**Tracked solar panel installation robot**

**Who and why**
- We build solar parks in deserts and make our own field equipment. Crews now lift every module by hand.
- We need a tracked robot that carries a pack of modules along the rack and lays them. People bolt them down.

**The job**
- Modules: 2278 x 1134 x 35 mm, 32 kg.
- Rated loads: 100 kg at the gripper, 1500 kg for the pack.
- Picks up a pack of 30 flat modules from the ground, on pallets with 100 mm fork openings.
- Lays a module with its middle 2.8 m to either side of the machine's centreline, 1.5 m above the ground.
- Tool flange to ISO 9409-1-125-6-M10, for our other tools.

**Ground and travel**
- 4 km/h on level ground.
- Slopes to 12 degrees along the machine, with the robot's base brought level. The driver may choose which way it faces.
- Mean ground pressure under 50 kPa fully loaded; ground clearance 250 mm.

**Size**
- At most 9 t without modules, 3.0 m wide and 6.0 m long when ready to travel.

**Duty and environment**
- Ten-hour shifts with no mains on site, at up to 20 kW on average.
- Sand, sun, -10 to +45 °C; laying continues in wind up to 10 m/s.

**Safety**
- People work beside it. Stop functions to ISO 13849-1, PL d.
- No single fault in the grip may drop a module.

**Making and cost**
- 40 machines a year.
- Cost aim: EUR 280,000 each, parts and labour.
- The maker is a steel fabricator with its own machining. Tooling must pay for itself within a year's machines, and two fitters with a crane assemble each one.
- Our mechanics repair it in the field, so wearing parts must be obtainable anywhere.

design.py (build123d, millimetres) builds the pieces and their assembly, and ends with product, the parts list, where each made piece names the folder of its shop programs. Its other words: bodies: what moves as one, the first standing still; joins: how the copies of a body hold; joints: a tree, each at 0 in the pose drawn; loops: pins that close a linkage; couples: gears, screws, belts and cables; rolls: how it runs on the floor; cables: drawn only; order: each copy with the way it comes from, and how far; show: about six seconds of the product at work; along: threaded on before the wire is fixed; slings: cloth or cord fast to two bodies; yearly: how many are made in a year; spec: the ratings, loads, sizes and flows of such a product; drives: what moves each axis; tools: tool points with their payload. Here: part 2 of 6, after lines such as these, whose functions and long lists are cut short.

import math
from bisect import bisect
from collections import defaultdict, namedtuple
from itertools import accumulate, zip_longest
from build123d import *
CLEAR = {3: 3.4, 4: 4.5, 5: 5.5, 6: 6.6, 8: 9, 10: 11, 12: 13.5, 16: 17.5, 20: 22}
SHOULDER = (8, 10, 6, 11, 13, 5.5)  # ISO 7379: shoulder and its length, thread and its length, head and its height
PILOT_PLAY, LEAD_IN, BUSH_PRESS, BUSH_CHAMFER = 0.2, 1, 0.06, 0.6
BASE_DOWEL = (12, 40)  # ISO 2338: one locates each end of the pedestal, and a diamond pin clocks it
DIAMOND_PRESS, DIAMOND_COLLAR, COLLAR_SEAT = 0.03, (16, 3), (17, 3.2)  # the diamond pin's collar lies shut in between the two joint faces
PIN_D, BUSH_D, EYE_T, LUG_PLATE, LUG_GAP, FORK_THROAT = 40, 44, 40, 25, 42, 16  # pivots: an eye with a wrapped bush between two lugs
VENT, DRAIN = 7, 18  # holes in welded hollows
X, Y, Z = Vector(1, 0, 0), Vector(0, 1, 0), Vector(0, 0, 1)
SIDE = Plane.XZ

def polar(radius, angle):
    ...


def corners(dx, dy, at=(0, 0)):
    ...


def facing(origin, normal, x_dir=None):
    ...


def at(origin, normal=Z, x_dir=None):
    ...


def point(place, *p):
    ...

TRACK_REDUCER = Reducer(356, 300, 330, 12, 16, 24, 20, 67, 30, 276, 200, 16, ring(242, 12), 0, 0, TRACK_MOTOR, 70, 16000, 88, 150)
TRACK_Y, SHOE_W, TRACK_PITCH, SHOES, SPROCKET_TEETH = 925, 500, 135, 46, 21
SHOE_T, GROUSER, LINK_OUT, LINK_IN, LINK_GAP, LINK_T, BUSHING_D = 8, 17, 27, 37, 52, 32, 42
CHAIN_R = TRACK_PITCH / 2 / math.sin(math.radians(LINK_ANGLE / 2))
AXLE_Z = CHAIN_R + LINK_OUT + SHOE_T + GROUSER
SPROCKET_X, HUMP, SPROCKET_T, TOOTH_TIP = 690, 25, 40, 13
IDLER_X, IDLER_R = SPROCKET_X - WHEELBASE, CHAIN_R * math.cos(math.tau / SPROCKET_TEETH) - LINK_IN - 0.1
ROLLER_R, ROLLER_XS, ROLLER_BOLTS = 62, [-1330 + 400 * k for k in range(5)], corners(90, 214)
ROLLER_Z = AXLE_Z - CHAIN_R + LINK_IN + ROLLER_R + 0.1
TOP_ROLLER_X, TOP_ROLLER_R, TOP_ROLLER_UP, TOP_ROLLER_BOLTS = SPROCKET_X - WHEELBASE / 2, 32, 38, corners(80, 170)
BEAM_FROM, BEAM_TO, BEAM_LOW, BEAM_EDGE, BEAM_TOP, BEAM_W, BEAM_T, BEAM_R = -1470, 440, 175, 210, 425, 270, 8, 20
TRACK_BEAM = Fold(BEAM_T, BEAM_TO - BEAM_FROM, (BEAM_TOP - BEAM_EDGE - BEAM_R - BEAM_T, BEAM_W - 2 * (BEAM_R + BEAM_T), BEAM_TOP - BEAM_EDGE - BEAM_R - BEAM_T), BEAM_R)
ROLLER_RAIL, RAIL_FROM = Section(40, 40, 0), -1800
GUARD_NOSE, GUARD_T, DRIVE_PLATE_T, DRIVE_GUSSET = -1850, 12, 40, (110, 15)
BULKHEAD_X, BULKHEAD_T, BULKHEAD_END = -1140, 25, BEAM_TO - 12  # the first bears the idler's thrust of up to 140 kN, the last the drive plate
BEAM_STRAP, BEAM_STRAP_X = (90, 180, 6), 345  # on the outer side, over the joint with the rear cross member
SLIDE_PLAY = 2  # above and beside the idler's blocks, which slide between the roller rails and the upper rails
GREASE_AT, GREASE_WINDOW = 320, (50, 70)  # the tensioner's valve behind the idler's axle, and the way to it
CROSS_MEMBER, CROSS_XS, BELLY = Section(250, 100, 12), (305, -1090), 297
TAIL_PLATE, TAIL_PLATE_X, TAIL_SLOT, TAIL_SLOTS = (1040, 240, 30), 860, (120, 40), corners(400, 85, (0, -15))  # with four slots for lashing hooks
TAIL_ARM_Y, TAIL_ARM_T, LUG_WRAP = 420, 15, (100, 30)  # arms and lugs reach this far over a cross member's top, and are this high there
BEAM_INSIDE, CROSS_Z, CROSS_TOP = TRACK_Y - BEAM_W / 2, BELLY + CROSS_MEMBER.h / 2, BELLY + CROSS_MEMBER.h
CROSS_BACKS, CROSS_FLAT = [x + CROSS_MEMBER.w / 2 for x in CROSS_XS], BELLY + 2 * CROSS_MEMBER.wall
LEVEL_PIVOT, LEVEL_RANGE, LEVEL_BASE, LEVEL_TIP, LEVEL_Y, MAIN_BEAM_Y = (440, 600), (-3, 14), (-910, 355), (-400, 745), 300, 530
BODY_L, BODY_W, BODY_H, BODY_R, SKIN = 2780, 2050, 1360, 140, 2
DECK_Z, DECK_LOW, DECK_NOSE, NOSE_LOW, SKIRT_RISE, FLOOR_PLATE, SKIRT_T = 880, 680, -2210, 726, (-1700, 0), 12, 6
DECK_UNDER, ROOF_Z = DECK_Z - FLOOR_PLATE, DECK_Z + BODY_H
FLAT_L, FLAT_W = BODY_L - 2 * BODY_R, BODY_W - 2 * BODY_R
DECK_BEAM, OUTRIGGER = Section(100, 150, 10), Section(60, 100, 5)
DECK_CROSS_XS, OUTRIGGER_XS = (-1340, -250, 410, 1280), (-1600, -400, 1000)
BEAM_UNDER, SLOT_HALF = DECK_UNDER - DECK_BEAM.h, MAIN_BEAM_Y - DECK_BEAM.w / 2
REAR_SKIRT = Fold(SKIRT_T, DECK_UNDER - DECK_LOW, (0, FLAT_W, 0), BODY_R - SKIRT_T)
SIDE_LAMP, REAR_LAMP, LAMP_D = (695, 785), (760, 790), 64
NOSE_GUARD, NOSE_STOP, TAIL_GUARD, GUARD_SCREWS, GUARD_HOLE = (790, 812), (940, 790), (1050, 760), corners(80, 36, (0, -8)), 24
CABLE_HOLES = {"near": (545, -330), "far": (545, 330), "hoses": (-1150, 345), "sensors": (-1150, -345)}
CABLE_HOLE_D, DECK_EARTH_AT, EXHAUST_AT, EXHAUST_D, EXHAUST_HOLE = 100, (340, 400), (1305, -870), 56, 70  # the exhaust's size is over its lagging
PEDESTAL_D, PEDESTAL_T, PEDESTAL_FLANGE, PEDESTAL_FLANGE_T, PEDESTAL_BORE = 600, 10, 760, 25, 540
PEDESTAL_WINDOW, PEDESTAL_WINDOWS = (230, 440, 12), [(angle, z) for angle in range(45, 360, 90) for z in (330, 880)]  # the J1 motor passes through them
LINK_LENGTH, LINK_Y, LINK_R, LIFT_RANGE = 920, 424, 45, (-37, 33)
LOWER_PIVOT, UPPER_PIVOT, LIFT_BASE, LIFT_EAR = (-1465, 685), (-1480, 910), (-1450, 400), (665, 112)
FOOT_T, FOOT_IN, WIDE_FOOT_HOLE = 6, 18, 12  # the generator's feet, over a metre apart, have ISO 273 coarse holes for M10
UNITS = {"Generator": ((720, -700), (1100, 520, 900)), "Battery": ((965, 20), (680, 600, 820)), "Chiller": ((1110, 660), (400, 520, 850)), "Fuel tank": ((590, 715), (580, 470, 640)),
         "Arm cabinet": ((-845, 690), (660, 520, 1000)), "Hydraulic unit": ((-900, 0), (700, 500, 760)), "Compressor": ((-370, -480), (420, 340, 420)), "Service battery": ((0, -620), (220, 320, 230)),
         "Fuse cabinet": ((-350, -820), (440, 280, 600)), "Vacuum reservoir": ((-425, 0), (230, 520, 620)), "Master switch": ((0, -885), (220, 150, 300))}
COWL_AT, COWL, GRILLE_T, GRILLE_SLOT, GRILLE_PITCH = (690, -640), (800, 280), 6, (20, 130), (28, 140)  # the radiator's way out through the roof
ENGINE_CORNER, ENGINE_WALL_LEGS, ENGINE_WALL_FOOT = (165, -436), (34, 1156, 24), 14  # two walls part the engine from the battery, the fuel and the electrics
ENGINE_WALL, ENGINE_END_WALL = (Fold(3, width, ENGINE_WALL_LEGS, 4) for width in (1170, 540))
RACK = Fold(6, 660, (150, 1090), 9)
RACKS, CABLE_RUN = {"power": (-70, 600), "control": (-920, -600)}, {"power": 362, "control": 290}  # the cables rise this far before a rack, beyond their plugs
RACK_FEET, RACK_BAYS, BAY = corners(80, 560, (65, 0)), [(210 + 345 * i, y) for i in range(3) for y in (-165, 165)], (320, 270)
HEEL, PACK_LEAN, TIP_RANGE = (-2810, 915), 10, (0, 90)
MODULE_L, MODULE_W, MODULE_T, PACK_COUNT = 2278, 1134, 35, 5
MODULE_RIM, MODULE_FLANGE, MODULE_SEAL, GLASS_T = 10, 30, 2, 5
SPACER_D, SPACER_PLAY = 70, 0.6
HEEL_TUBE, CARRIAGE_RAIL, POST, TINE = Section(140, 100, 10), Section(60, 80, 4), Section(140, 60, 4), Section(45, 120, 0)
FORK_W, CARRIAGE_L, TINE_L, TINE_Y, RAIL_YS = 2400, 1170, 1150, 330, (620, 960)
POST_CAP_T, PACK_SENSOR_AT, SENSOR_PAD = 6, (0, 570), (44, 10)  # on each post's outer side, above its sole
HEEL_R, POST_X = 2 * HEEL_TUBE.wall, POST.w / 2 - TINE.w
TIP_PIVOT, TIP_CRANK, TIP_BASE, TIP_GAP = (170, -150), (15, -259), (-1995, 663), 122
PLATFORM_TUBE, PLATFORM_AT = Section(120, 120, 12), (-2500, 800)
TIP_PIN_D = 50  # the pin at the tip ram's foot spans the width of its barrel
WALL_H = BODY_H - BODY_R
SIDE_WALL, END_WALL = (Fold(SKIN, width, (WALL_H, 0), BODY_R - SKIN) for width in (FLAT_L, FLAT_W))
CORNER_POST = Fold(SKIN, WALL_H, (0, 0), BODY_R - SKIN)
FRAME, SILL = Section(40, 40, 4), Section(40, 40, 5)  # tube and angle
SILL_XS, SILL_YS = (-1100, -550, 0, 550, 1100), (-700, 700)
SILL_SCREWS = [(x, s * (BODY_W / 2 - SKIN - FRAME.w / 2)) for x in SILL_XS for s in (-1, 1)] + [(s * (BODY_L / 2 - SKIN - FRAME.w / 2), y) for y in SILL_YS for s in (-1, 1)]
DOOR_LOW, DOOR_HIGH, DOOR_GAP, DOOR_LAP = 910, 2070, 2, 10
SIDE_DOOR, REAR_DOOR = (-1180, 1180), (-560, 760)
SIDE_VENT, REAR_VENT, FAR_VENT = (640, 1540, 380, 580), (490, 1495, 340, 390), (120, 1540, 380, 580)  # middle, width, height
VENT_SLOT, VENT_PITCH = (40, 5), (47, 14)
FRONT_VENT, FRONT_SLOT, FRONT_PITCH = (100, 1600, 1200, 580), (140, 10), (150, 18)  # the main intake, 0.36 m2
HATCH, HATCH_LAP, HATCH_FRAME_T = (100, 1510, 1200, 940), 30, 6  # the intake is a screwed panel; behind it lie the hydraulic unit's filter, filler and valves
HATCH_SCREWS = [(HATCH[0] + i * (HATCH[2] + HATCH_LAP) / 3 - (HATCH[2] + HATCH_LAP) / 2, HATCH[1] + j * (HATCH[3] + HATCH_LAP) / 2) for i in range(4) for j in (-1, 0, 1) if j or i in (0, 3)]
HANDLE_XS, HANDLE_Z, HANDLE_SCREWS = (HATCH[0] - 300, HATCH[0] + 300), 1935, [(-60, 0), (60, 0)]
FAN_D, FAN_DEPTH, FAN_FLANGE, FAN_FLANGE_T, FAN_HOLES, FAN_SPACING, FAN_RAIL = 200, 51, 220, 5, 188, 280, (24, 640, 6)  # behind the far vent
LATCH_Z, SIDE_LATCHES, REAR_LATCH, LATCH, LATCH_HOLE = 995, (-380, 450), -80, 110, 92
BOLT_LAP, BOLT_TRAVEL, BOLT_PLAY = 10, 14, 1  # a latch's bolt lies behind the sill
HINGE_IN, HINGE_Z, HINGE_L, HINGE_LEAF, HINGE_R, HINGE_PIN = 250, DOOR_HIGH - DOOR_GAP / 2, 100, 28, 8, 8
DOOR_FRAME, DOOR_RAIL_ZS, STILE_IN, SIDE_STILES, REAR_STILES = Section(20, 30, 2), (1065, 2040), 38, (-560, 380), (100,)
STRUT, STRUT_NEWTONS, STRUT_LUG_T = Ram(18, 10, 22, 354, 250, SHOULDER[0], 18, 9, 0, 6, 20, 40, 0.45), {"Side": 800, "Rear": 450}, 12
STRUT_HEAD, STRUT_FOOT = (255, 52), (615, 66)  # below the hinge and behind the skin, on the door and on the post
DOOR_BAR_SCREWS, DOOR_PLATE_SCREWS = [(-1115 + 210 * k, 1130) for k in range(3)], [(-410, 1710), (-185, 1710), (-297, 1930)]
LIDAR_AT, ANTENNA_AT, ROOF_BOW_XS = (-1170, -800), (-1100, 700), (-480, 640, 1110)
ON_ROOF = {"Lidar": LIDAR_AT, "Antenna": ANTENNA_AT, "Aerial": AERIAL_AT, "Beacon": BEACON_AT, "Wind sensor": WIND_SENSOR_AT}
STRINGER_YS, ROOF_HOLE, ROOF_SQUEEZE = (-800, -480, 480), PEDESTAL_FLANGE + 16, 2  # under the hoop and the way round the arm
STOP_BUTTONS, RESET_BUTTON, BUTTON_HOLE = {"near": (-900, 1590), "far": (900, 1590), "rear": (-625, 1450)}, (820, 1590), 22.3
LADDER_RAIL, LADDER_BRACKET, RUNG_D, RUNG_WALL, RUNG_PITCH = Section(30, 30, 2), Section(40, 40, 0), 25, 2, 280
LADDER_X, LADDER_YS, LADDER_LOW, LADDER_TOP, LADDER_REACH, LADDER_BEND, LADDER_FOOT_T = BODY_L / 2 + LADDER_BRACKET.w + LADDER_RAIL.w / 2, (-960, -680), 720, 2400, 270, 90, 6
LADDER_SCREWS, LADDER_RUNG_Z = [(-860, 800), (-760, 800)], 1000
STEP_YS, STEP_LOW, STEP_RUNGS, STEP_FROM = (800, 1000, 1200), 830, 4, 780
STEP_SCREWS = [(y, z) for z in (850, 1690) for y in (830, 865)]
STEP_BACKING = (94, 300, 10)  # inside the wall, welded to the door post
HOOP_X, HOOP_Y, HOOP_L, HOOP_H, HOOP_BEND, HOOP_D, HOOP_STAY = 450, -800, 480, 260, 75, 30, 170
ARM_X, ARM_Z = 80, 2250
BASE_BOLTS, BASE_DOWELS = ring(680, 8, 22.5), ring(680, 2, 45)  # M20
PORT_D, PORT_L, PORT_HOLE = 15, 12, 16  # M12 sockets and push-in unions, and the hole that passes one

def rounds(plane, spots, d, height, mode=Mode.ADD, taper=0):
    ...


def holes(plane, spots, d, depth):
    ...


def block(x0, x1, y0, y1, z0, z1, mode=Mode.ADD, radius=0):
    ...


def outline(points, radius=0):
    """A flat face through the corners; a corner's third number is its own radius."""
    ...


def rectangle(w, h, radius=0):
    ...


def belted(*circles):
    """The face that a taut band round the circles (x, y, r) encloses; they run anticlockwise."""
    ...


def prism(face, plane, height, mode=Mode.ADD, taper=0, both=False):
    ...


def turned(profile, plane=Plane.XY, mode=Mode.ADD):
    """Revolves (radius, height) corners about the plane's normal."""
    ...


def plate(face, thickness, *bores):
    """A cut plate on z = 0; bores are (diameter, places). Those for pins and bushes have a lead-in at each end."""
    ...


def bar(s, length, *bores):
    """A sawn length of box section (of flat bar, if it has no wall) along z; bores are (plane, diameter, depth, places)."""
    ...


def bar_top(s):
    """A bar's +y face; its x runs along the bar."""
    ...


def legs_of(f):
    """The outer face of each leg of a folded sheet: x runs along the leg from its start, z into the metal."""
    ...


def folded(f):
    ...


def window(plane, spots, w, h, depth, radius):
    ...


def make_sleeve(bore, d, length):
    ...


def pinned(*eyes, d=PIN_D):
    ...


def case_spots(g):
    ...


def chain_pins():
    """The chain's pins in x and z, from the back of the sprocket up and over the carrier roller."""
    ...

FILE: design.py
def make_track():
    pins, half = chain_pins(), TRACK_PITCH / 2
    seats = [Plane((a + b) / 2, x_dir=a - b, z_dir=Z).location for a, b in zip(pins, pins[1:] + pins[:1])]
    sole, crest = LINK_OUT + SHOE_T, LINK_OUT + SHOE_T + GROUSER
    link = outline([(-half + 6, -LINK_IN), (half - 6, -LINK_IN), (half + 24, -10), (half + 24, 10), (half - 16, LINK_OUT + 1), (16 - half, LINK_OUT + 1), (-half - 24, 10), (-half - 24, -10)])
    grousers = [p for x in (50, 0, -50) for p in ((x + 9, sole), (x + 5, crest), (x - 5, crest), (x - 9, sole))]
    shoe = outline([(2 - half, LINK_OUT), (half - 2, LINK_OUT), (half - 2, sole), *grousers, (2 - half, sole)])
    with BuildPart() as track:
        with BuildSketch(Plane.XY.offset(LINK_GAP / 2), Plane.XY.offset(-LINK_GAP / 2 - LINK_T)):
            add([place * link for place in seats])
        extrude(amount=LINK_T, dir=Z)
        rounds(Plane.XY.offset(-LINK_GAP / 2), pins, BUSHING_D, LINK_GAP)
        with BuildSketch():
            add([place * shoe for place in seats])
        extrude(amount=SHOE_W / 2, both=True)
        with BuildSketch(*[Plane(place * facing((0, sole, 0), Y).location) for place in seats]):
            with GridLocations(50, LINK_GAP + LINK_T, 2, 2):
                Rectangle(19, 19)  # shoe bolts
        extrude(amount=9)
    return track.part


def make_sprocket():
    step, r = 360 / SPROCKET_TEETH, BUSHING_D / 2 + 0.3
    with BuildSketch() as wheel:
        with BuildLine():
            for k in range(SPROCKET_TEETH):
                centre = Vector(polar(CHAIN_R, k * step))
                flank = [centre + Vector(polar(r, k * step + a)) for a in (-118, 180, 118)]
                tips = [polar(CHAIN_R + TOOTH_TIP, (k + f) * step) for f in (-0.45, 0.45, 0.55)]
                Line(tips[0], flank[0])
                ThreePointArc(*flank)
                Polyline(flank[2], *tips[1:])
        make_face()
    return plate(wheel.sketch, SPROCKET_T, (TRACK_REDUCER.pilot + PILOT_PLAY, [(0, 0)]), (CLEAR[16], TRACK_REDUCER.out_spots))


def make_idler_wheel():
    half = [(30.05, 60), (52, 60), (56, 16), (IDLER_R - 28, 12), (IDLER_R - 22, 58), (IDLER_R, 58), (IDLER_R, 24), (IDLER_R + 10, 20)]
    with BuildPart() as wheel:
        turned(half + [(r, -z) for r, z in half[::-1]])
    return wheel.part


IDLER_HALF = BEAM_W / 2 - BEAM_T
SPRING_SEAT = facing((BULKHEAD_X - IDLER_X, 0, 0), X)


def make_idler_yoke():
    """Shaft, slide blocks, yoke, recoil spring and grease ram; the shaft lies along z."""
    foot, seat_x = BEAM_LOW + ROLLER_RAIL.h - AXLE_Z, BULKHEAD_X - IDLER_X
    with BuildPart() as yoke:
        rounds(Plane.XY.offset(-61), [(0, 0)], 60, 122)
        for way in (-1, 1):
            block(-75, 75, foot, -foot, way * 61, way * (IDLER_HALF - SLIDE_PLAY), radius=12)
            block(70, 220, -35, 35, way * 66, way * 100)
        block(205, 245, -45, 45, -100, 100)
        coils = [p for k in range(5) for p in ((44, 350 + 36 * k), (60, 356 + 36 * k), (60, 372 + 36 * k), (44, 378 + 36 * k))]
        turned([(0, 245), (60, 245), (60, 346), *coils, (44, seat_x - 36), (60, seat_x - 34), (60, seat_x), (0, seat_x)], Plane.YZ)
        rounds(Plane.XY.offset(-84), [(GREASE_AT, 0)], 19, 168)  # grease valve and bleed screw
        holes(SPRING_SEAT, [(0, 0)], 16, 34)
    return yoke.part


def make_roller_shell():
    half = [(20.05, 80), (ROLLER_R + 11, 80), (ROLLER_R + 11, 66), (ROLLER_R, 61), (ROLLER_R, 24), (ROLLER_R - 14, 16)]
    with BuildPart() as shell:
        turned(half + [(r, -z) for r, z in half[::-1]], SIDE)
    return shell.part


def make_roller_shaft():
    top = BEAM_LOW - ROLLER_Z
    with BuildPart() as shaft:
        rounds(SIDE.offset(-82), [(0, 0)], 40, 164)
        for y in (81, -127):
            prism(outline([(-60, top), (-60, top - 20), (-30, top - 20), (-22, -32, 12), (22, -32, 12), (30, top - 20), (60, top - 20), (60, top)]), SIDE.offset(y), 46)
        holes(Plane.XY.offset(top), ROLLER_BOLTS, CLEAR[12], 20)
    return shaft.part


def make_top_roller_shell():
    with BuildPart() as shell:
        turned([(12.05, -68), (TOP_ROLLER_R - 2, -68), (TOP_ROLLER_R, -66), (TOP_ROLLER_R, 66), (TOP_ROLLER_R - 2, 68), (12.05, 68)], SIDE)
    return shell.part


def make_top_roller_shaft():
    foot = -TOP_ROLLER_UP
    with BuildPart() as shaft:
        rounds(SIDE.offset(-70), [(0, 0)], 24, 140)
        for y in (69, -101):
            prism(outline([(-54, foot), (54, foot), (54, foot + 12), (26, foot + 12), (22, 24, 16), (-22, 24, 16), (-26, foot + 12), (-54, foot + 12)]), SIDE.offset(y), 32)
        holes(Plane.XY.offset(foot + 12), TOP_ROLLER_BOLTS, CLEAR[10], 12)
    return shaft.part


def make_track_beam():
    with BuildPart() as beam:
        folded(TRACK_BEAM)
        middle = TOP_ROLLER_X - (BEAM_FROM + BEAM_TO) / 2
        rounds(legs_of(TRACK_BEAM)[1], [(TRACK_BEAM.legs[1] / 2 + y, middle + x) for x, y in TOP_ROLLER_BOLTS], CLEAR[10], BEAM_T, Mode.SUBTRACT)
        for leg, along in ((0, AXLE_Z - BEAM_EDGE), (2, TRACK_BEAM.legs[2] + BEAM_EDGE - AXLE_Z)):
            window(legs_of(TRACK_BEAM)[leg], [(along, IDLER_X + GREASE_AT - (BEAM_FROM + BEAM_TO) / 2)], *GREASE_WINDOW, BEAM_T, 20)
    return beam.part


def make_roller_rail():
    spots = [(x + dx - RAIL_FROM, 0) for x in ROLLER_XS for dx in sorted({p[0] for p in ROLLER_BOLTS})]
    return bar(ROLLER_RAIL, BEAM_TO - RAIL_FROM, (bar_top(ROLLER_RAIL), 12, ROLLER_RAIL.h, spots))


def make_upper_rail():
    return bar(ROLLER_RAIL, BULKHEAD_X - RAIL_FROM - ROLLER_RAIL.w)


def make_idler_guard():
    return plate(outline([(GUARD_NOSE, BEAM_LOW, 45), (BEAM_FROM, BEAM_LOW), (BEAM_FROM, BEAM_TOP), (GUARD_NOSE, BEAM_TOP, 110)]), GUARD_T)


def make_bulkhead():
    half, high = IDLER_HALF, BEAM_TOP - BEAM_T - BEAM_LOW - ROLLER_RAIL.h
    return plate(outline([(-half, 0), (half, 0), (half, high - 22), (half - 22, high), (22 - half, high), (-half, high - 22)]), BULKHEAD_T, (36, [(0, high - 45)]), (CLEAR[16], [(0, AXLE_Z - BEAM_LOW - ROLLER_RAIL.h)]))


def make_drive_plate():
    """Its tail lies inside the beam's wall, and butts on the last bulkhead."""
    g, tail = TRACK_REDUCER, BULKHEAD_END - SPROCKET_X
    return plate(belted((0, 0, 196), (tail + 10, 100, 10), (tail + 10, -48, 10)), DRIVE_PLATE_T, (g.body + PILOT_PLAY, [(0, 0)]), (g.screw, case_spots(g)))


def make_drive_gusset():
    """Ties the drive plate to the rear cross member; the snipe clears the beam's end."""
    (leg, thickness), snipe, toe = DRIVE_GUSSET, 25, 12
    return plate(outline([(snipe, 0), (leg, 0), (leg, toe), (toe, leg), (0, leg), (0, snipe)]), thickness)


def make_beam_strap():
    return plate(rectangle(*BEAM_STRAP[:2], 8), BEAM_STRAP[2])


def make_tail_arm():
    face, (reach, high) = CROSS_BACKS[0], LUG_WRAP
    return plate(outline([(face, CROSS_FLAT), (face + 60, BELLY), (TAIL_PLATE_X, BELLY), (TAIL_PLATE_X, CROSS_TOP + high), (face - reach, CROSS_TOP + high), (face - reach, CROSS_TOP), (face, CROSS_TOP)]), TAIL_ARM_T)


def make_tail_plate():
    with BuildPart() as tail:
        prism(rectangle(*TAIL_PLATE[:2], 30), Plane.XY, TAIL_PLATE[2])
        window(Plane.XY, TAIL_SLOTS, *TAIL_SLOT, TAIL_PLATE[2], 14)
    return tail.part


def make_cross_member():
    return bar(CROSS_MEMBER, 2 * BEAM_INSIDE, (bar_top(CROSS_MEMBER), DRAIN, CROSS_MEMBER.wall, [(BEAM_INSIDE, 0)]))


def lug(eye, radius, a, b, thickness=LUG_PLATE, bore=PIN_D, more=()):
    """A plate that runs from the foot a to b round an eye; a, b and the eye go anticlockwise."""
    def tangent(p, way):
        return Vector(eye) + Vector(polar(radius, math.degrees(math.atan2(p[1] - eye[1], p[0] - eye[0]) + way * math.acos(radius / math.dist(p, eye)))))
    start, stop = tangent(b, 1), tangent(a, -1)
    with BuildSketch() as shape:
        with BuildLine():
            Polyline(stop, a, *more, b, start)
            TangentArc(start, stop, tangent=start - Vector(b))
        make_face()
    return plate(shape.sketch, thickness, *(pinned(eye) if bore == PIN_D else [(bore, [eye])]))


def make_pivot_lug():
    face = CROSS_BACKS[0]
    return lug(LEVEL_PIVOT, 55, (face - 200, CROSS_TOP), (face + 25, CROSS_FLAT), more=[(face, CROSS_TOP), (face, CROSS_FLAT)])


def make_level_foot_lug():
    face, (reach, high) = CROSS_BACKS[1], LUG_WRAP
    return lug(LEVEL_BASE, 42, (face - reach, CROSS_TOP + high), (face, CROSS_FLAT), more=[(face - reach, CROSS_TOP), (face, CROSS_TOP)])


# ================================================================ Deck


def feet(name):
    length, width, _ = UNITS[name][1]
    return corners(length - 2 * FOOT_IN, width - 2 * FOOT_IN)


def rack_place(name):
    x, y = RACKS[name]
    way = math.copysign(1, y)
    return at((x, y - way * (RACK.legs[0] + RACK.radius + RACK.t), DECK_Z), Z, Y * way)


ENGINE_WALLS = {"Engine wall": (ENGINE_WALL, -Y, X), "Engine end wall": (ENGINE_END_WALL, X, -Y)}


def engine_wall_place(name):
    fold, inward, along = ENGINE_WALLS[name]
    lap = fold.t * (fold is ENGINE_END_WALL)
    return at(Vector(*ENGINE_CORNER, DECK_Z) + along * (fold.width / 2 - lap) - inward * (fold.legs[0] + fold.radius + fold.t), Z, inward)


def engine_wall_feet(fold):
    return [(ENGINE_WALL_FOOT, k * (fold.width / 2 - 60)) for k in (-1, 0, 1)]


def make_floor():
    tapped_spots = [(UNITS[name][0][0] + x, UNITS[name][0][1] + y) for name in UNITS for x, y in feet(name)] + [point(rack_place(name), *p)[:2] for name in RACKS for p in RACK_FEET]
    wall_spots = [point(engine_wall_place(name), *p)[:2] for name, (fold, _, _) in ENGINE_WALLS.items() for p in engine_wall_feet(fold)]
    run_outs = [(ARM_X + x, y) for x, y in BASE_BOLTS + BASE_DOWELS]  # for the tap and the reamer, which pass the pedestal's ring after welding
    half = [(BODY_L / 2, BODY_W / 2, BODY_R), (DECK_NOSE, BODY_W / 2), (DECK_NOSE, SLOT_HALF), (-BODY_L / 2, SLOT_HALF)]
    return plate(outline(half + [(p[0], -p[1], *p[2:]) for p in half[::-1]]), FLOOR_PLATE, (10, tapped_spots), (8, wall_spots), (CLEAR[8], SILL_SCREWS), (CABLE_HOLE_D, list(CABLE_HOLES.values())), (EXHAUST_HOLE, [EXHAUST_AT]), (CLEAR[20], run_outs))


def make_main_beam():
    return bar(DECK_BEAM, BODY_L / 2 - 60 - DECK_NOSE - SKIRT_T)


def make_cross_beam():
    return bar(DECK_BEAM, 2 * SLOT_HALF, (facing((0, -DECK_BEAM.h / 2, 0), -Y, Z), DRAIN, DECK_BEAM.wall, [(SLOT_HALF, 0)]))


def make_outrigger():
    return bar(OUTRIGGER, BODY_W / 2 - SKIRT_T - MAIN_BEAM_Y - DECK_BEAM.w / 2, (facing((0, -OUTRIGGER.h / 2, 0), -Y, Z), VENT, OUTRIGGER.wall, [(200, 0)]))


def make_side_skirt():
    return plate(outline([(DECK_NOSE, NOSE_LOW), (SKIRT_RISE[0], NOSE_LOW), (SKIRT_RISE[1], DECK_LOW), (FLAT_L / 2, DECK_LOW), (FLAT_L / 2, DECK_UNDER), (DECK_NOSE, DECK_UNDER)]), SKIRT_T, (CLEAR[12], [SIDE_LAMP]))


def make_rear_skirt():
    on_face = lambda y, z: (FLAT_W / 2 + y, (DECK_LOW + DECK_UNDER) / 2 - z)
    with BuildPart() as skirt:
        folded(REAR_SKIRT)
        rounds(legs_of(REAR_SKIRT)[1], [on_face(*REAR_LAMP)], CLEAR[12], SKIRT_T, Mode.SUBTRACT)
        rounds(legs_of(REAR_SKIRT)[1], [on_face(*p) for p in LADDER_SCREWS + STEP_SCREWS[:2]], CLEAR[8], SKIRT_T, Mode.SUBTRACT)
    return skirt.part


def guard_holes(x, z):
    return (GUARD_HOLE, [(x, z)]), (CLEAR[6], [(x + dx, z + dz) for dx, dz in GUARD_SCREWS])


def make_nose_plate():
    outer = BODY_W / 2 - SKIRT_T
    return plate(outline([(SLOT_HALF, NOSE_LOW), (outer, NOSE_LOW), (outer, DECK_UNDER), (SLOT_HALF, DECK_UNDER)]), SKIRT_T, (BUTTON_HOLE, [NOSE_STOP]), *guard_holes(*NOSE_GUARD))


def make_scanner_bracket():
    low = TAIL_GUARD[1] - 40
    return plate(outline([(-55, low, 10), (55, low, 10), (90, DECK_UNDER), (-90, DECK_UNDER)]), SKIRT_T, *guard_holes(0, TAIL_GUARD[1]))


def make_safety_scanner():
    """Its back lies on z = 0. Its window hangs down, and sweeps a plane 100 below its socket: under the skirts and over the tracks."""
    with BuildPart() as scanner:
        block(-52, 52, -50, 25, 0, 110, radius=8)
        turned([(0, 0), (48, 0), (48, 30), (40, 62, 4), (0, 62)], facing((0, -50, 58), -Y))
        rounds(Plane.XY, [(0, 0)], PORT_D, -SKIRT_T - PORT_L)
        rounds(Plane.XY, GUARD_SCREWS, 6, 14, Mode.SUBTRACT)
    return scanner.part


def make_deck_eye():
    return lug(LEVEL_PIVOT, 52, (LEVEL_PIVOT[0] + 130, BEAM_UNDER), (LEVEL_PIVOT[0] - 130, BEAM_UNDER), EYE_T, BUSH_D)


def make_level_head_lug():
    face = DECK_CROSS_XS[1] - DECK_BEAM.w / 2
    return lug(LEVEL_TIP, 42, (face, BEAM_UNDER + 22), (LEVEL_TIP[0] - 70, DECK_UNDER), more=[(face, DECK_UNDER - 22), (face - 22, DECK_UNDER)])

def make_hanger():
    """Carries both links and the lift cylinder; the bay in its front edge clears the barrel."""
    front, back, (x, z) = DECK_CROSS_XS[0] - DECK_BEAM.w / 2, DECK_CROSS_XS[0] + DECK_BEAM.w / 2, LIFT_BASE
    shape = outline([(front, BEAM_UNDER), (front, DECK_Z), (front - 30, UPPER_PIVOT[1] + 55, 30), (UPPER_PIVOT[0] - 55, UPPER_PIVOT[1] + 55, 50), (LOWER_PIVOT[0] - 55, LOWER_PIVOT[1] - 55, 50), (x + 20, z + 170, 30), (x + 30, z + 42, 14),
                     (x - 42, z + 42, 40), (x - 42, z - 42, 40), (x + 115, z - 42, 70), (back + 10, BEAM_UNDER - 40, 20), (back - 12, BEAM_UNDER)])
    return plate(shape, LUG_PLATE, *pinned(UPPER_PIVOT, LOWER_PIVOT, LIFT_BASE))


def pedestal_ring(bore):
    with BuildSketch() as shape:
        Circle(PEDESTAL_FLANGE / 2)
        Circle(PEDESTAL_BORE / 2, mode=Mode.SUBTRACT)
    return plate(shape.sketch, PEDESTAL_FLANGE_T, (bore, BASE_BOLTS), (BASE_DOWEL[0], BASE_DOWELS))


def make_pedestal_ring():
    with BuildPart() as flange:
        add(pedestal_ring(20))
        holes(Plane.XY.offset(PEDESTAL_FLANGE_T), BASE_DOWELS[1:], *COLLAR_SEAT)
    return flange.part


def make_pedestal_foot():
    return pedestal_ring(CLEAR[20])


PEDESTAL_H = ARM_Z - DECK_Z - 3 * PEDESTAL_FLANGE_T


def make_pedestal_tube():
    r, (wide, high, corner) = PEDESTAL_D / 2, PEDESTAL_WINDOW
    spread = math.tan(wide / (PEDESTAL_D - PEDESTAL_T))
    with BuildPart() as tube:
        turned([(r - PEDESTAL_T, 0), (r, 0), (r, PEDESTAL_H), (r - PEDESTAL_T, PEDESTAL_H)])
        for angle, z in PEDESTAL_WINDOWS:  # cut in the flat, so their sides point to the axis
            plane = facing((0, 0, z), Vector(polar(1, angle)), Z)
            loft([plane.offset(out) * rectangle(high, 2 * out * spread, corner) for out in (0.85 * r, 1.05 * r)], mode=Mode.SUBTRACT)
    return tube.part


def make_grommet():
    """Edge trim round a hole in the floor."""
    r = CABLE_HOLE_D / 2
    with BuildPart() as grommet:
        turned([(r - 4, -3), (r + 8, -3), (r + 8, 0), (r, 0), (r, FLOOR_PLATE), (r + 8, FLOOR_PLATE), (r + 8, FLOOR_PLATE + 3), (r - 4, FLOOR_PLATE + 3)])
    return grommet.part


def make_lamp():
    r = LAMP_D / 2
    with BuildPart() as lamp:
        turned([(0, -22), (6, -22), (6, 0), (r, 0), (r, 10), (r - 6, 18, 8), (0, 20)])
    return lamp.part


# ================================================================ Carrier

AT_FORKS = Pos(HEEL[0], 0, HEEL[1]) * Rot(0, -PACK_LEAN, 0)
LOWER_END, UPPER_END = ((x - LINK_LENGTH, z) for x, z in (LOWER_PIVOT, UPPER_PIVOT))
LINK_EYES = [(0, 0), (-LINK_LENGTH, 0)]
TIP_AT, CRANK_AT = (point(AT_FORKS, x, 0, z)[::2] for x, z in (TIP_PIVOT, TIP_CRANK))


def make_upper_link():
    return plate(belted((0, 0, LINK_R), (-LINK_LENGTH, 0, LINK_R)), EYE_T, (BUSH_D, LINK_EYES))


def make_lower_link():
    x, y = -LIFT_EAR[0], -LIFT_EAR[1]
    with BuildSketch() as shape:
        add(belted((0, 0, LINK_R), (x, 14, LINK_R + 13), (-LINK_LENGTH, 0, LINK_R)))
        add(belted((x, 0, 42), (x, y, 38)))
        fillet(shape.vertices().filter_by(lambda v: abs(v.Y + LINK_R) < 0.1 and abs(v.X - x) < 60), 16)
    return plate(shape.sketch, EYE_T, (BUSH_D, LINK_EYES + [(x, y)]))


def threaded_on_tube(shape, thickness, eyes, d=PIN_D):
    with BuildPart() as part:
        add(plate(shape, thickness, *pinned(*eyes, d=d)))
        window(Plane.XY, [(PLATFORM_AT[0] + 0.3, PLATFORM_AT[1] - 0.3)], PLATFORM_TUBE.w + 0.6, PLATFORM_TUBE.h + 0.6, thickness, 2 * PLATFORM_TUBE.wall)
    return part.part


def make_platform_cheek():
    return threaded_on_tube(belted((*LOWER_END, 56), (*UPPER_END, 56), (*TIP_AT, 56)), LUG_PLATE, [LOWER_END, UPPER_END, TIP_AT])


TAIL_T = 20
TIP_GRIP = TIP_GAP + 2 * TAIL_T


def make_platform_tail():
    x, z = PLATFORM_AT
    return threaded_on_tube(belted((*TIP_BASE, 55), (x + 50, z + 44, 48), (x - 41, z + 41, 48), (x - 41, z - 41, 48)), TAIL_T, [TIP_BASE], TIP_PIN_D)


PLATFORM_HALF = LINK_Y + LUG_GAP / 2 + LUG_PLATE - 2


def make_platform_tube():
    return bar(PLATFORM_TUBE, 2 * PLATFORM_HALF)


SPACER = (TIP_PIN_D + 0.5, SPACER_D, (TIP_GAP - EYE_T) / 2 - SPACER_PLAY)


def make_spacer():
    return make_sleeve(*SPACER)


def make_heel_tube():
    return bar(HEEL_TUBE, FORK_W)


COPE = HEEL_R - math.sqrt(HEEL_R ** 2 - (HEEL_R - CARRIAGE_RAIL.wall) ** 2)  # the top flange reaches on until its underside meets the heel's corner
COPE_SIDE = facing((CARRIAGE_RAIL.w / 2, 0, 0), X, Z)


def cope_outline():
    """The heel tube's side as the rail's end meets it: x runs along the rail, y down."""
    top, low = -CARRIAGE_RAIL.h / 2, CARRIAGE_RAIL.h
    return outline([(COPE - 2 * HEEL_R, top), (COPE, top, HEEL_R), (COPE, low), (COPE - 2 * HEEL_R, low)])


def make_carriage_rail():
    """Coped to the heel tube and welded all round; the groove before the top flange is filled flush."""
    with BuildPart() as rail:
        add(bar(CARRIAGE_RAIL, CARRIAGE_L - HEEL_TUBE.w + COPE, (facing((0, -CARRIAGE_RAIL.h / 2, 0), -Y, Z), VENT, CARRIAGE_RAIL.wall, [(200, 0)])))
        prism(cope_outline(), COPE_SIDE, -CARRIAGE_RAIL.w, Mode.SUBTRACT)
    return rail.part


def make_carriage_top():
    return bar(CARRIAGE_RAIL, 2 * RAIL_YS[-1] + CARRIAGE_RAIL.w)


def make_post():
    return bar(POST, HEEL_TUBE.h + TINE_L, (bar_top(POST), CLEAR[8], POST.h, [(HEEL_TUBE.h + PACK_SENSOR_AT[1], PACK_SENSOR_AT[0] - POST_X)]))


def make_post_cap():
    return plate(rectangle(POST.w, POST.h, 2 * POST.wall), POST_CAP_T)


def make_sensor_pad():
    return plate(rectangle(SENSOR_PAD[0], SENSOR_PAD[0], 10), SENSOR_PAD[1], (8, [(0, 0)]))


TINE_BEVEL, TINE_BEVEL_AT = 60, HEEL_TUBE.h + TINE_L - 40


def make_tine():
    """Its root laps the heel tube, and is welded in the grooves of both its corners."""
    with BuildPart() as tine:
        add(bar(TINE, HEEL_TUBE.h + TINE_L + 50))
        split(bisect_by=facing((0, 0, TINE_BEVEL_AT), Vector(-math.sin(math.radians(TINE_BEVEL)), 0, math.cos(math.radians(TINE_BEVEL))), Y), keep=Keep.BOTTOM)
    return tine.part


def make_fork_eye():
    back = -HEEL_TUBE.h
    return lug(TIP_PIVOT, 46, (HEEL_TUBE.w, -22), (22, back), EYE_T, BUSH_D, more=[(HEEL_TUBE.w, back)])


def make_crank_lug():
    back = -HEEL_TUBE.h
    return lug(TIP_CRANK, 42, (HEEL_TUBE.w - 22, back), (-35, -22), more=[(0, back), (0, -22)])


def make_pack_sensor():
    with BuildPart() as sensor:
        turned([(0, -12), (4, -12), (4, 0), (34, 0), (34, 44, 6), (20, 50), (20, 62), (0, 62)])
        rounds(facing((0, 0, 22), X), [(0, 0)], PORT_D, 34 + PORT_L)
    return sensor.part


def make_module_frame():
    with BuildPart() as frame:
        block(-MODULE_W / 2, MODULE_W / 2, -MODULE_L / 2, MODULE_L / 2, 0, MODULE_T)
        window(Plane.XY, [(0, 0)], MODULE_W - 2 * MODULE_RIM, MODULE_L - 2 * MODULE_RIM, MODULE_T - 2, 0)
        window(Plane.XY, [(0, 0)], MODULE_W - 2 * MODULE_FLANGE, MODULE_L - 2 * MODULE_FLANGE, MODULE_T, 0)
    return frame.part


GLASS_W, GLASS_L = (size - 2 * (MODULE_RIM + MODULE_SEAL) for size in (MODULE_W, MODULE_L))


def make_module_seal():
    with BuildPart() as seal:
        block(-GLASS_W / 2 - MODULE_SEAL, GLASS_W / 2 + MODULE_SEAL, -GLASS_L / 2 - MODULE_SEAL, GLASS_L / 2 + MODULE_SEAL, 0, GLASS_T)
        window(Plane.XY, [(0, 0)], GLASS_W, GLASS_L, GLASS_T, 0)
    return seal.part


def make_module_glass():
    with BuildPart() as glass:
        block(-GLASS_W / 2, GLASS_W / 2, -GLASS_L / 2, GLASS_L / 2, 0, GLASS_T)
    return glass.part


# ================================================================ Shell


def vent_spots(vent, pitch):
    x, z, width, height = vent
    return [(x + place.position.X, z + place.position.Y) for place in GridLocations(*pitch, round(width / pitch[0]), round(height / pitch[1])).local_locations]


def wall(fold, opening, screws=(), buttons=(), low=DOOR_LOW, high=DOOR_HIGH):
    """x runs up the wall from the deck, y along it."""
    with BuildPart() as sheet:
        folded(fold)
        window(Plane.XY, [((low + high) / 2 - DECK_Z, sum(opening) / 2)], high - low, opening[1] - opening[0], SKIN, 12)
        for d, spots in ((CLEAR[8], screws), (BUTTON_HOLE, buttons)):
            if spots:
                holes(Plane.XY.offset(SKIN), [(z - DECK_Z, y) for y, z in spots], d, SKIN)
    return sheet.part


def make_side_wall():
    return wall(SIDE_WALL, SIDE_DOOR)


def make_rear_wall():
    return wall(END_WALL, REAR_DOOR, STEP_SCREWS[2:], [STOP_BUTTONS["rear"]])


def make_front_wall():
    y, z, width, height = HATCH
    return wall(END_WALL, (y - width / 2, y + width / 2), HATCH_SCREWS, low=z - height / 2, high=z + height / 2)


def hatch_outline(lap):
    """x runs along the wall and y up from the ground."""
    x, z, width, height = HATCH
    return Pos(x, z) * rectangle(width + 2 * lap, height + 2 * lap, 12)


def make_hatch_frame():
    """Stitch-welded behind the opening, between its threads; it stiffens the wall's edge."""
    return plate(hatch_outline(HATCH_LAP) - hatch_outline(0), HATCH_FRAME_T, (8, HATCH_SCREWS))


def make_front_panel():
    handles = [(p + dx, HANDLE_Z) for p in HANDLE_XS for dx, _ in HANDLE_SCREWS]
    with BuildPart() as sheet:
        add(plate(hatch_outline(HATCH_LAP), SKIN, (CLEAR[8], HATCH_SCREWS), (CLEAR[6], handles)))
        extrude([Face.make_rect(*FRONT_SLOT).moved(Pos(*p)) for p in vent_spots(FRONT_VENT, FRONT_PITCH)], amount=SKIN, dir=Z, mode=Mode.SUBTRACT, clean=False)
    return sheet.part


def make_handle():
    half = HANDLE_SCREWS[1][0]
    with BuildPart() as handle:
        prism(outline([(-half - 8, 0), (8 - half, 0), (8 - half, 30, 8), (half - 8, 30, 8), (half - 8, 0), (half + 8, 0), (half + 8, 40, 16), (-half - 8, 40, 16)]), SIDE, 9, both=True)
        rounds(Plane.XY, HANDLE_SCREWS, 6, 14, Mode.SUBTRACT)
    return handle.part


def make_corner_post():
    with BuildPart() as post:
        folded(CORNER_POST)
    return post.part


def make_corner_cap():
    """An eighth of a ball."""
    with BuildPart() as cap:
        Sphere(BODY_R)
        Sphere(BODY_R - SKIN, mode=Mode.SUBTRACT)
        Box(2 * BODY_R, 2 * BODY_R, 2 * BODY_R, align=Align.MIN, mode=Mode.INTERSECT)
    return cap.part


LIDAR_SCREWS, LADDER_FOOT_X = [(-35, 0), (35, 0)], LADDER_X - LADDER_REACH


def make_roof():
    sensors = [(x + dx, y) for x, y in ON_ROOF.values() for dx, _ in LIDAR_SCREWS]
    with BuildSketch() as sheet:
        Rectangle(FLAT_L, FLAT_W)
        with Locations(COWL_AT):
            RectangleRounded(*COWL, 4, mode=Mode.SUBTRACT)
    return plate(sheet.sketch, SKIN, (ROOF_HOLE, [(ARM_X, 0)]), (CLEAR[6], sensors),
                 (24, list(ON_ROOF.values())), (CLEAR[8], [(LADDER_FOOT_X, y) for y, _ in LADDER_SCREWS]))


def make_roof_grille():
    """Lies on two stringers, and bears a boot."""
    with BuildPart() as grille:
        prism(rectangle(COWL[0] + FRAME.w, COWL[1] + 8, 6), Plane.XY, GRILLE_T)
        window(Plane.XY, vent_spots((0, 0, COWL[0] - GRILLE_SLOT[0], COWL[1]), GRILLE_PITCH), *GRILLE_SLOT, GRILLE_T, 0)
    return grille.part


def sill(length, spots):
    """An angle: x is up the wall and y inward on the floor."""
    with BuildPart() as angle:
        prism(outline([(0, 0), (SILL.w, 0), (SILL.w, SILL.wall), (SILL.wall, SILL.wall), (SILL.wall, SILL.h), (0, SILL.h)]), Plane.XY, length)
        holes(facing((SILL.wall, SILL.h / 2, 0), X, Z), [(length / 2 + p, 0) for p in spots], CLEAR[8], SILL.wall)
    return angle.part


def make_side_sill():
    return sill(FLAT_L, SILL_XS)


def make_end_sill():
    return sill(FLAT_W, SILL_YS)


def make_side_header():
    return bar(FRAME, FLAT_L)


def make_end_header():
    return bar(FRAME, FLAT_W)


def make_door_post():
    return bar(FRAME, WALL_H - 2 * FRAME.h)


def stringer(first, second):
    return bar(FRAME, second - first - FRAME.w, (facing((0, -FRAME.h / 2, 0), -Y, Z), VENT, FRAME.wall, [(60, 0)]))


def make_long_stringer():
    return stringer(*ROOF_BOW_XS[:2])


def make_short_stringer():
    return stringer(*ROOF_BOW_XS[1:])


def make_roof_seal():
    """Edge trim whose bulb is squeezed against the pedestal's ring."""
    edge, lip = ROOF_HOLE / 2, PEDESTAL_FLANGE / 2 - ROOF_SQUEEZE
    with BuildPart() as seal:
        turned([(lip, -4, 3), (edge + 10, -4), (edge + 10, 0), (edge, 0), (edge, SKIN), (edge + 10, SKIN), (edge + 10, SKIN + 4), (lip, SKIN + 4, 3)])
    return seal.part


def door(opening, vent, latches, screws=(), buttons=()):
    """x runs along the wall and y up from the ground."""
    with BuildSketch() as leaf:
        with Locations((sum(opening) / 2, (DOOR_LOW + DOOR_HIGH) / 2)):
            RectangleRounded(opening[1] - opening[0] - 2 * DOOR_GAP, DOOR_HIGH - DOOR_LOW - 2 * DOOR_GAP, 10)
        with Locations(*[(p, LATCH_Z) for p in latches]):
            RectangleRounded(LATCH_HOLE, LATCH_HOLE, 5, mode=Mode.SUBTRACT)
        for d, spots in ((CLEAR[10], screws), (BUTTON_HOLE, buttons)):
            for p in spots:
                with Locations(p):
                    Circle(d / 2, mode=Mode.SUBTRACT)
    slots = [Wire.make_rect(*VENT_SLOT).moved(Pos(*p)) for p in vent_spots(vent, VENT_PITCH)]
    with BuildPart() as sheet:
        extrude(Face(leaf.face().outer_wire(), leaf.face().inner_wires() + slots), amount=SKIN, dir=Z, clean=False)
    return sheet.part


def make_near_door():
    return door(SIDE_DOOR, SIDE_VENT, SIDE_LATCHES, DOOR_BAR_SCREWS + DOOR_PLATE_SCREWS, [STOP_BUTTONS["near"]])


def make_far_door():
    return door(SIDE_DOOR, FAR_VENT, SIDE_LATCHES, buttons=[STOP_BUTTONS["far"], RESET_BUTTON])


def make_rear_door():
    return door(REAR_DOOR, REAR_VENT, [REAR_LATCH])


def door_rail(opening):
    return bar(DOOR_FRAME, opening[1] - opening[0] - 2 * STILE_IN + DOOR_FRAME.w)


def make_side_door_rail():
    return door_rail(SIDE_DOOR)


def make_rear_door_rail():
    return door_rail(REAR_DOOR)


def make_door_stile():
    return bar(DOOR_FRAME, DOOR_RAIL_ZS[1] - DOOR_RAIL_ZS[0] - DOOR_FRAME.w, (facing((0, -DOOR_FRAME.h / 2, 0), -Y, Z), VENT, DOOR_FRAME.wall, [(40, 0)]))


def strut_lug(reach):
    return plate(outline([(-reach, -13), (13, -13, 12), (13, 13, 12), (-reach, 13)]), STRUT_LUG_T, (SHOULDER[2], [(0, 0)]))


def make_door_lug():
    return strut_lug(STRUT_HEAD[1] - SKIN - DOOR_FRAME.h)


def make_post_lug():
    return strut_lug(STRUT_FOOT[1] - SKIN - 3 * FRAME.wall)


def make_door_bar():
    (x0, z), (x1, _) = DOOR_BAR_SCREWS[0], DOOR_BAR_SCREWS[-1]
    return plate(belted((x0, z, 15), (x1, z, 15)), 6, (CLEAR[10], DOOR_BAR_SCREWS))


RADIO_AT = (DOOR_PLATE_SCREWS[2][0], 1790)
RADIO_SCREWS, RADIO_FOOT_T, RADIO_SOCKETS = [(-55, 0), (55, 0)], 7, (28, 0, -28)  # stop, bus and aerial


def make_door_plate():
    return plate(belted(*[(*p, 34) for p in DOOR_PLATE_SCREWS]), 6, (CLEAR[10], DOOR_PLATE_SCREWS), (5, [(RADIO_AT[0] + x, RADIO_AT[1]) for x, _ in RADIO_SCREWS]))


def make_radio():
    with BuildPart() as radio:
        block(-66, 66, -14, 14, 0, RADIO_FOOT_T, radius=6)
        block(-44, 44, -55, 55, 0, 44, radius=8)
        rounds(facing((0, -55, 22), -Y), [(x, 0) for x in RADIO_SOCKETS], 14, 14)
        holes(Plane.XY.offset(RADIO_FOOT_T), RADIO_SCREWS, CLEAR[5], RADIO_FOOT_T)
    return radio.part


FAN_SCREWS, FAN_ZS = corners(FAN_HOLES, FAN_HOLES), (-FAN_SPACING / 2, FAN_SPACING / 2)


def make_fan_rail():
    return plate(rectangle(*FAN_RAIL[:2], 4), FAN_RAIL[2], (5, [(0, z + way * FAN_HOLES / 2) for z in FAN_ZS for way in (-1, 1)]))


def make_fan():
    """z = 0 is the inlet."""
    with BuildPart() as fan:
        block(-FAN_FLANGE / 2, FAN_FLANGE / 2, -FAN_FLANGE / 2, FAN_FLANGE / 2, 0, FAN_FLANGE_T, radius=12)
        rounds(Plane.XY, [(0, 0)], FAN_D, FAN_DEPTH)
        holes(Plane.XY.offset(FAN_DEPTH), [(0, 0)], FAN_D - 8, FAN_DEPTH)
        holes(Plane.XY.offset(FAN_FLANGE_T), FAN_SCREWS, CLEAR[5], FAN_FLANGE_T)
        rounds(Plane.XY.offset(4), [(0, 0)], FAN_D / 2.5, FAN_DEPTH - 4)  # motor
        for x, y in ((FAN_D / 2 - 2, 4), (4, FAN_D / 2 - 2)):
            block(-x, x, -y, y, FAN_DEPTH - 5, FAN_DEPTH)  # struts
        for r in range(FAN_D // 5 + 8, FAN_D // 2 - 8, 10):
            turned([(r, FAN_DEPTH - 2), (r + 2, FAN_DEPTH - 2), (r + 2, FAN_DEPTH), (r, FAN_DEPTH)])  # finger guard
        for angle in range(0, 360, 72):
            with Locations(Rot(0, 0, angle) * Pos(FAN_D / 3.2, 0, FAN_DEPTH / 2 - 2) * Rot(35, 0, 0)):
                Box(FAN_D / 3.5, FAN_D / 4, 2)
    return fan.part


def hinge_leaf(way, knuckles):
    """The pin runs along x, and the leaf lies toward y on z = 0."""
    block(-HINGE_L / 2, HINGE_L / 2, way * (HINGE_R + 1), way * HINGE_LEAF, 0, 3)
    for x0, x1 in knuckles:
        block(x0, x1, way * DOOR_GAP, way * HINGE_LEAF, 0, 3)
        rounds(facing((x0, 0, HINGE_R), X), [(0, 0)], 2 * HINGE_R - 0.4, x1 - x0)


def make_wall_hinge():
    with BuildPart() as leaf:
        hinge_leaf(1, [(-HINGE_L / 2, -HINGE_L / 4), (HINGE_L / 4, HINGE_L / 2)])
        rounds(facing((-HINGE_L / 2, 0, HINGE_R), X), [(0, 0)], HINGE_PIN, HINGE_L)
    return leaf.part


def make_door_hinge():
    with BuildPart() as leaf:
        hinge_leaf(-1, [(0.3 - HINGE_L / 4, HINGE_L / 4 - 0.3)])
        holes(facing((HINGE_L / 2, 0, HINGE_R), X), [(0, 0)], HINGE_PIN + 0.1, HINGE_L)
    return leaf.part


def make_latch():
    half = LATCH_HOLE / 2 - 0.5
    with BuildPart() as latch:
        block(-LATCH / 2, LATCH / 2, -LATCH / 2, LATCH / 2, 0, 3, radius=8)
        block(-half, half, -half, half, -24, 0, radius=5)
        block(-38, 38, -38, 38, -10, 3, Mode.SUBTRACT, 4)
        block(-32, 32, -12, 34, -10, 1, radius=4)  # paddle
        rounds(Plane.XY.offset(1), [(0, 10)], 22, 3)  # lock barrel
        rounds(Plane.XY.offset(-24), [(0, 0)], 6, 12, Mode.SUBTRACT)
    return latch.part


SILL_TOP, BOLT_Z = DECK_Z + SILL.w - LATCH_Z, -SKIN - SILL.wall - BOLT_PLAY


def bolt_outline(play=0, travel=0):
    """The bolt's shank and head; with play and travel, the room that they slide in."""
    neck = SILL_TOP + BOLT_LAP
    half = [(8 + play, SILL_TOP - BOLT_LAP), (8 + play, neck), (11 + play, neck), (11 + play, neck + 4 + travel)]
    return outline(half + [(-x, y) for x, y in half[::-1]])


def make_latch_bracket():
    """Clamps the latch to the door, and guides its bolt."""
    with BuildPart() as bracket:
        block(-52, 52, -16, 16, -28, -SKIN)
        block(-48, 48, -17, 17, -25, 0, Mode.SUBTRACT)
        block(-16, 16, -62, -10, -28, -25)
        block(-16, 16, SILL_TOP + 2, -LATCH_HOLE / 2, -28, -SKIN - 2)
        prism(bolt_outline(0.1, BOLT_TRAVEL), Plane.XY.offset(BOLT_Z + 0.1), -10.2, Mode.SUBTRACT)
        holes(Plane.XY.offset(-25), [(0, 0)], CLEAR[6], 3)
    return bracket.part


def make_latch_bolt():
    with BuildPart() as bolt:
        prism(bolt_outline(), Plane.XY.offset(BOLT_Z), -10)
    return bolt.part


def roof_sensor(profile):
    with BuildPart() as sensor:
        turned([(0, -14), (9, -14), (9, 0), *profile])
        rounds(Plane.XY, LIDAR_SCREWS, 6, 12, Mode.SUBTRACT)
    return sensor.part


def make_lidar():
    return roof_sensor([(48, 0), (48, 22), (58, 26), (58, 54), (56, 56), (56, 98), (58, 100), (58, 126, 14), (0, 130)])


def make_antenna():
    return roof_sensor([(72, 0), (76, 18), (58, 46, 30), (0, 52)])


def make_aerial():
    return roof_sensor([(45, 0), (45, 16), (12, 26), (7, 60), (4, 180), (0, 182)])


def make_beacon():
    return roof_sensor([(55, 0), (55, 50), (48, 54), (44, 140, 20), (0, 145)])


def make_wind_sensor():
    return roof_sensor([(45, 0), (45, 16), (18, 26), (18, 170), (42, 185), (42, 215), (8, 215), (8, 240), (42, 240), (42, 252, 5), (0, 260)])


BUTTON_BODY, BUTTON_LEAD = [(0, -47), (9.5, -47), (9.5, -13), (11, -13), (11, 0), (14.75, 0), (14.75, 11)], (9.5, -40)


def make_stop_button():
    with BuildPart() as button:
        turned(BUTTON_BODY + [(9, 11), (9, 20), (20, 20), (20, 33, 5), (0, 39)])
    return button.part


def make_reset_button():
    with BuildPart() as button:
        turned(BUTTON_BODY + [(11.5, 11), (11.5, 9), (0, 9)])
    return button.part


def make_button_nut():
    with BuildPart() as nut:
        turned([(11, 0), (14.5, 0), (14.5, 6), (11, 6)])
    return nut.part


def bent(points, radius, section):
    """A tube along a path in x and z that starts upward."""
    with BuildPart() as tube:
        with BuildLine(Plane.XZ) as path:
            FilletPolyline(*points, radius=radius)
        sweep(Pos(points[0][0], 0, points[0][1]) * section, path.wire())
    return tube.part


def round_section(d, wall):
    with BuildSketch() as section:
        Circle(d / 2)
        Circle(d / 2 - wall, mode=Mode.SUBTRACT)
    return section.sketch


LADDER_PATH = [(0, 0), (0, LADDER_TOP - LADDER_LOW), (-LADDER_REACH, LADDER_TOP - LADDER_LOW), (-LADDER_REACH, ROOF_Z + LADDER_FOOT_T - LADDER_LOW)]
HOOP_PATH = [(0, 0), (0, HOOP_H), (HOOP_L, HOOP_H), (HOOP_L, 0)]


def make_ladder_rail():
    return bent(LADDER_PATH, LADDER_BEND, bar(LADDER_RAIL, 1).faces().sort_by(Axis.Z)[0])


def make_roof_hoop():
    return bent(HOOP_PATH, HOOP_BEND, round_section(HOOP_D, RUNG_WALL))


def round_bar(d, length):
    with BuildPart() as tube:
        extrude(round_section(d, RUNG_WALL), amount=length)
    return tube.part


def make_hoop_stay():
    with BuildPart() as stay:
        rounds(Plane.XY, [(0, 0)], RUNG_D, HOOP_H - HOOP_D / 2)
    return stay.part


def make_ladder_rung():
    return round_bar(RUNG_D, LADDER_YS[1] - LADDER_YS[0] - LADDER_RAIL.w)


def make_step_rung():
    return round_bar(RUNG_D, STEP_YS[1] - STEP_YS[0] - LADDER_RAIL.w)


def make_step_rail():
    return bar(LADDER_RAIL, (STEP_RUNGS - 1) * RUNG_PITCH + 70)


def bracket(y0, y1, screws):
    return bar(LADDER_BRACKET, y1 - y0, (facing((LADDER_BRACKET.w / 2, 0, 0), X, Z), CLEAR[8], LADDER_BRACKET.w, [(y - y0, 0) for y, _ in screws]))


def make_ladder_bracket():
    return bracket(LADDER_YS[0] - 20, LADDER_YS[1] + 20, LADDER_SCREWS)


def make_step_bracket():
    return bracket(STEP_FROM, STEP_YS[-1] + 20, STEP_SCREWS[:2])


def make_step_backing():
    (wide, high, thickness), y, z = STEP_BACKING, REAR_DOOR[1] + FRAME.w - DOOR_LAP, STEP_SCREWS[-1][1]
    return plate(Pos(y + wide / 2, z) * rectangle(wide, high), thickness, (CLEAR[8], STEP_SCREWS[2:]))


def make_ladder_foot():
    y0, y1 = LADDER_YS[0] - 25, LADDER_YS[1] + 25
    return plate(outline([(-25, y0), (25, y0), (25, y1), (-25, y1)], 6), LADDER_FOOT_T, (CLEAR[8], [(0, y) for y, _ in LADDER_SCREWS]))


# ================================================================ Power, hydraulics, air and control


def skid(name, hole=CLEAR[10]):
    """The foot plate of a unit; gives the half length, half width and height of the room above it."""
    length, width, height = UNITS[name][1]
    block(-length / 2, length / 2, -width / 2, width / 2, 0, FOOT_T, radius=8)
    holes(Plane.XY.offset(FOOT_T), feet(name), hole, FOOT_T)
    return length / 2 - 2 * FOOT_IN, width / 2, height


def fan_guard(plane, d):
    turned([(0, 0), (d / 2, 0), (d / 2, 22), (d / 2 - 10, 22), (d / 2 - 10, 6), (d / 6, 6), (d / 6, 20), (0, 20)], plane)
    with BuildSketch(plane) as blades:
        with PolarLocations(d / 3, 7):
            Rectangle(d / 3, d / 9, rotation=18)
        Circle(d / 2 - 5, mode=Mode.INTERSECT)
    extrude(blades.sketch, amount=14)


GENERATOR_X, GENERATOR_Y = UNITS["Generator"][0]
SILENCER_END, GENERATOR_EDGE = (340, EXHAUST_AT[1] - GENERATOR_Y, 630), 236  # its cables and hoses rise at the edge, between the cowl and the wall


def make_generator():
    """The radiator lies on top; two electric fans draw through it into a cowl that ends under the roof."""
    middle, rim = (COWL_AT[0] - GENERATOR_X, COWL_AT[1] - GENERATOR_Y), [size + 20 for size in COWL]
    top = ROOF_Z - SKIN - FRAME.h - DECK_Z
    with BuildPart() as unit:
        x, y, height = skid("Generator", WIDE_FOOT_HOLE)
        for way in (-1, 1):
            block(-x, x, way * 130, way * 190, FOOT_T, 110)
        block(-x + 20, 90, -140, 190, 110, 560, radius=30)  # crankcase
        block(-x + 70, 60, -80, 130, 560, 700, radius=24)  # cylinder head
        turned([(0, 90), (215, 90), (215, 170), (185, 190), (185, x - 50, 20), (120, x), (0, x)], facing((0, 20, 290), X))  # alternator
        block(200, 350, -70, y - 6, 450, 560, radius=10)  # terminal box
        block(-120, 0, 180, y - 6, 400, 560, radius=10)  # fuel filter and pump
        turned([(0, -380), (75, -380, 20), (75, 0, 20), (0, 0)], facing(SILENCER_END, X))  # silencer, in its lagging
        block(-20, 40, -130, -70, 590, 660)
        rounds(facing((-400, 30, 760), X), [(0, 0)], 150, 300)  # air cleaner
        rounds(Plane.XY.offset(FOOT_T), corners(COWL[0] - 20, COWL[1] - 20, middle), 30, height)
        prism(Pos(*middle) * rectangle(*rim, 10), Plane.XY.offset(height), top - height)
        window(Plane.XY.offset(height + 100), [middle], *COWL, top, 4)
        for way in (-1, 1):
            fan_guard(facing((middle[0] + way * COWL[0] / 4, middle[1], height + 100), Z), COWL[1] - 4)
    return unit.part

def make_battery():
    with BuildPart() as unit:
        x, y, height = skid("Battery")
        for k in range(4):
            z = FOOT_T + k * (height - FOOT_T) / 4
            block(-x, x, -y + 12, y - 12, z, z + (height - FOOT_T) / 4 - 14, radius=16)
            block(-x, x, -y, y, z + (height - FOOT_T) / 4 - 14, z + (height - FOOT_T) / 4, radius=20)
        rounds(Plane.XY.offset(height), [(x, 200) for x in (-220, -140, -60, 20, 140, 220)], 44, 30)  # plus, minus, signals, contactor coils and coolant
        block(x, x + 45, -170, -70, 460, 570, radius=10)  # service disconnect, behind the rear door
        block(x + 45, x + 65, -165, -75, 505, 525, radius=6)  # its lever
    return unit.part


def make_chiller():
    with BuildPart() as unit:
        x, y, height = skid("Chiller")
        block(-x, x, -y, y, FOOT_T, height, radius=14)
        fan_guard(facing((x, -80, 615), X), 290)
    return unit.part


# Sockets and unions on top of the units
TOP_SOCKETS = {"Arm cabinet": [(200, -180 + 60 * k) for k in range(4)], "Service battery": corners(80, 220)[::-1], "Master switch": [(x, y) for x in (0, -50, 50) for y in (-10, 45)],
               "Fuse cabinet": [(-150 + 60 * i, 105 - 70 * j - 12 * i) for j in range(3) for i in range(6)], "Vacuum reservoir": [(x, y) for y in (-118, 118) for x in (-30, 30)]}
SOCKET_H, HARNESS_AT = 20, (-190, 500)


def top_sockets(name, d):
    rounds(Plane.XY.offset(UNITS[name][1][2]), TOP_SOCKETS[name], d, SOCKET_H)


def make_arm_cabinet():
    with BuildPart() as unit:
        x, y, height = skid("Arm cabinet")
        block(-x, x, -y, y - 30, FOOT_T, height, radius=8)
        block(-x + 12, x - 12, y - 30, y - 12, 70, height - 14)  # door: it swings out through the far hatch
        rounds(facing((x - 90, y - 12, height - 130), Y), [(0, 0)], 70, 12)  # isolator
        for side in (-145, 145):
            fan_guard(facing((side, -y, 640), -Y), 240)
        block(x, x + 24, 30 - y, 130 - y, HARNESS_AT[1] - 140, HARNESS_AT[1] + 70)  # the harness's plugs
        top_sockets("Arm cabinet", 30)
    return unit.part


def make_fuse_cabinet():
    with BuildPart() as unit:
        x, y, height = skid("Fuse cabinet")
        block(-x, x, 20 - y, y, FOOT_T, height, radius=8)
        block(-x + 12, x - 12, 4 - y, 20 - y, 70, height - 14)  # door
        top_sockets("Fuse cabinet", 30)
    return unit.part
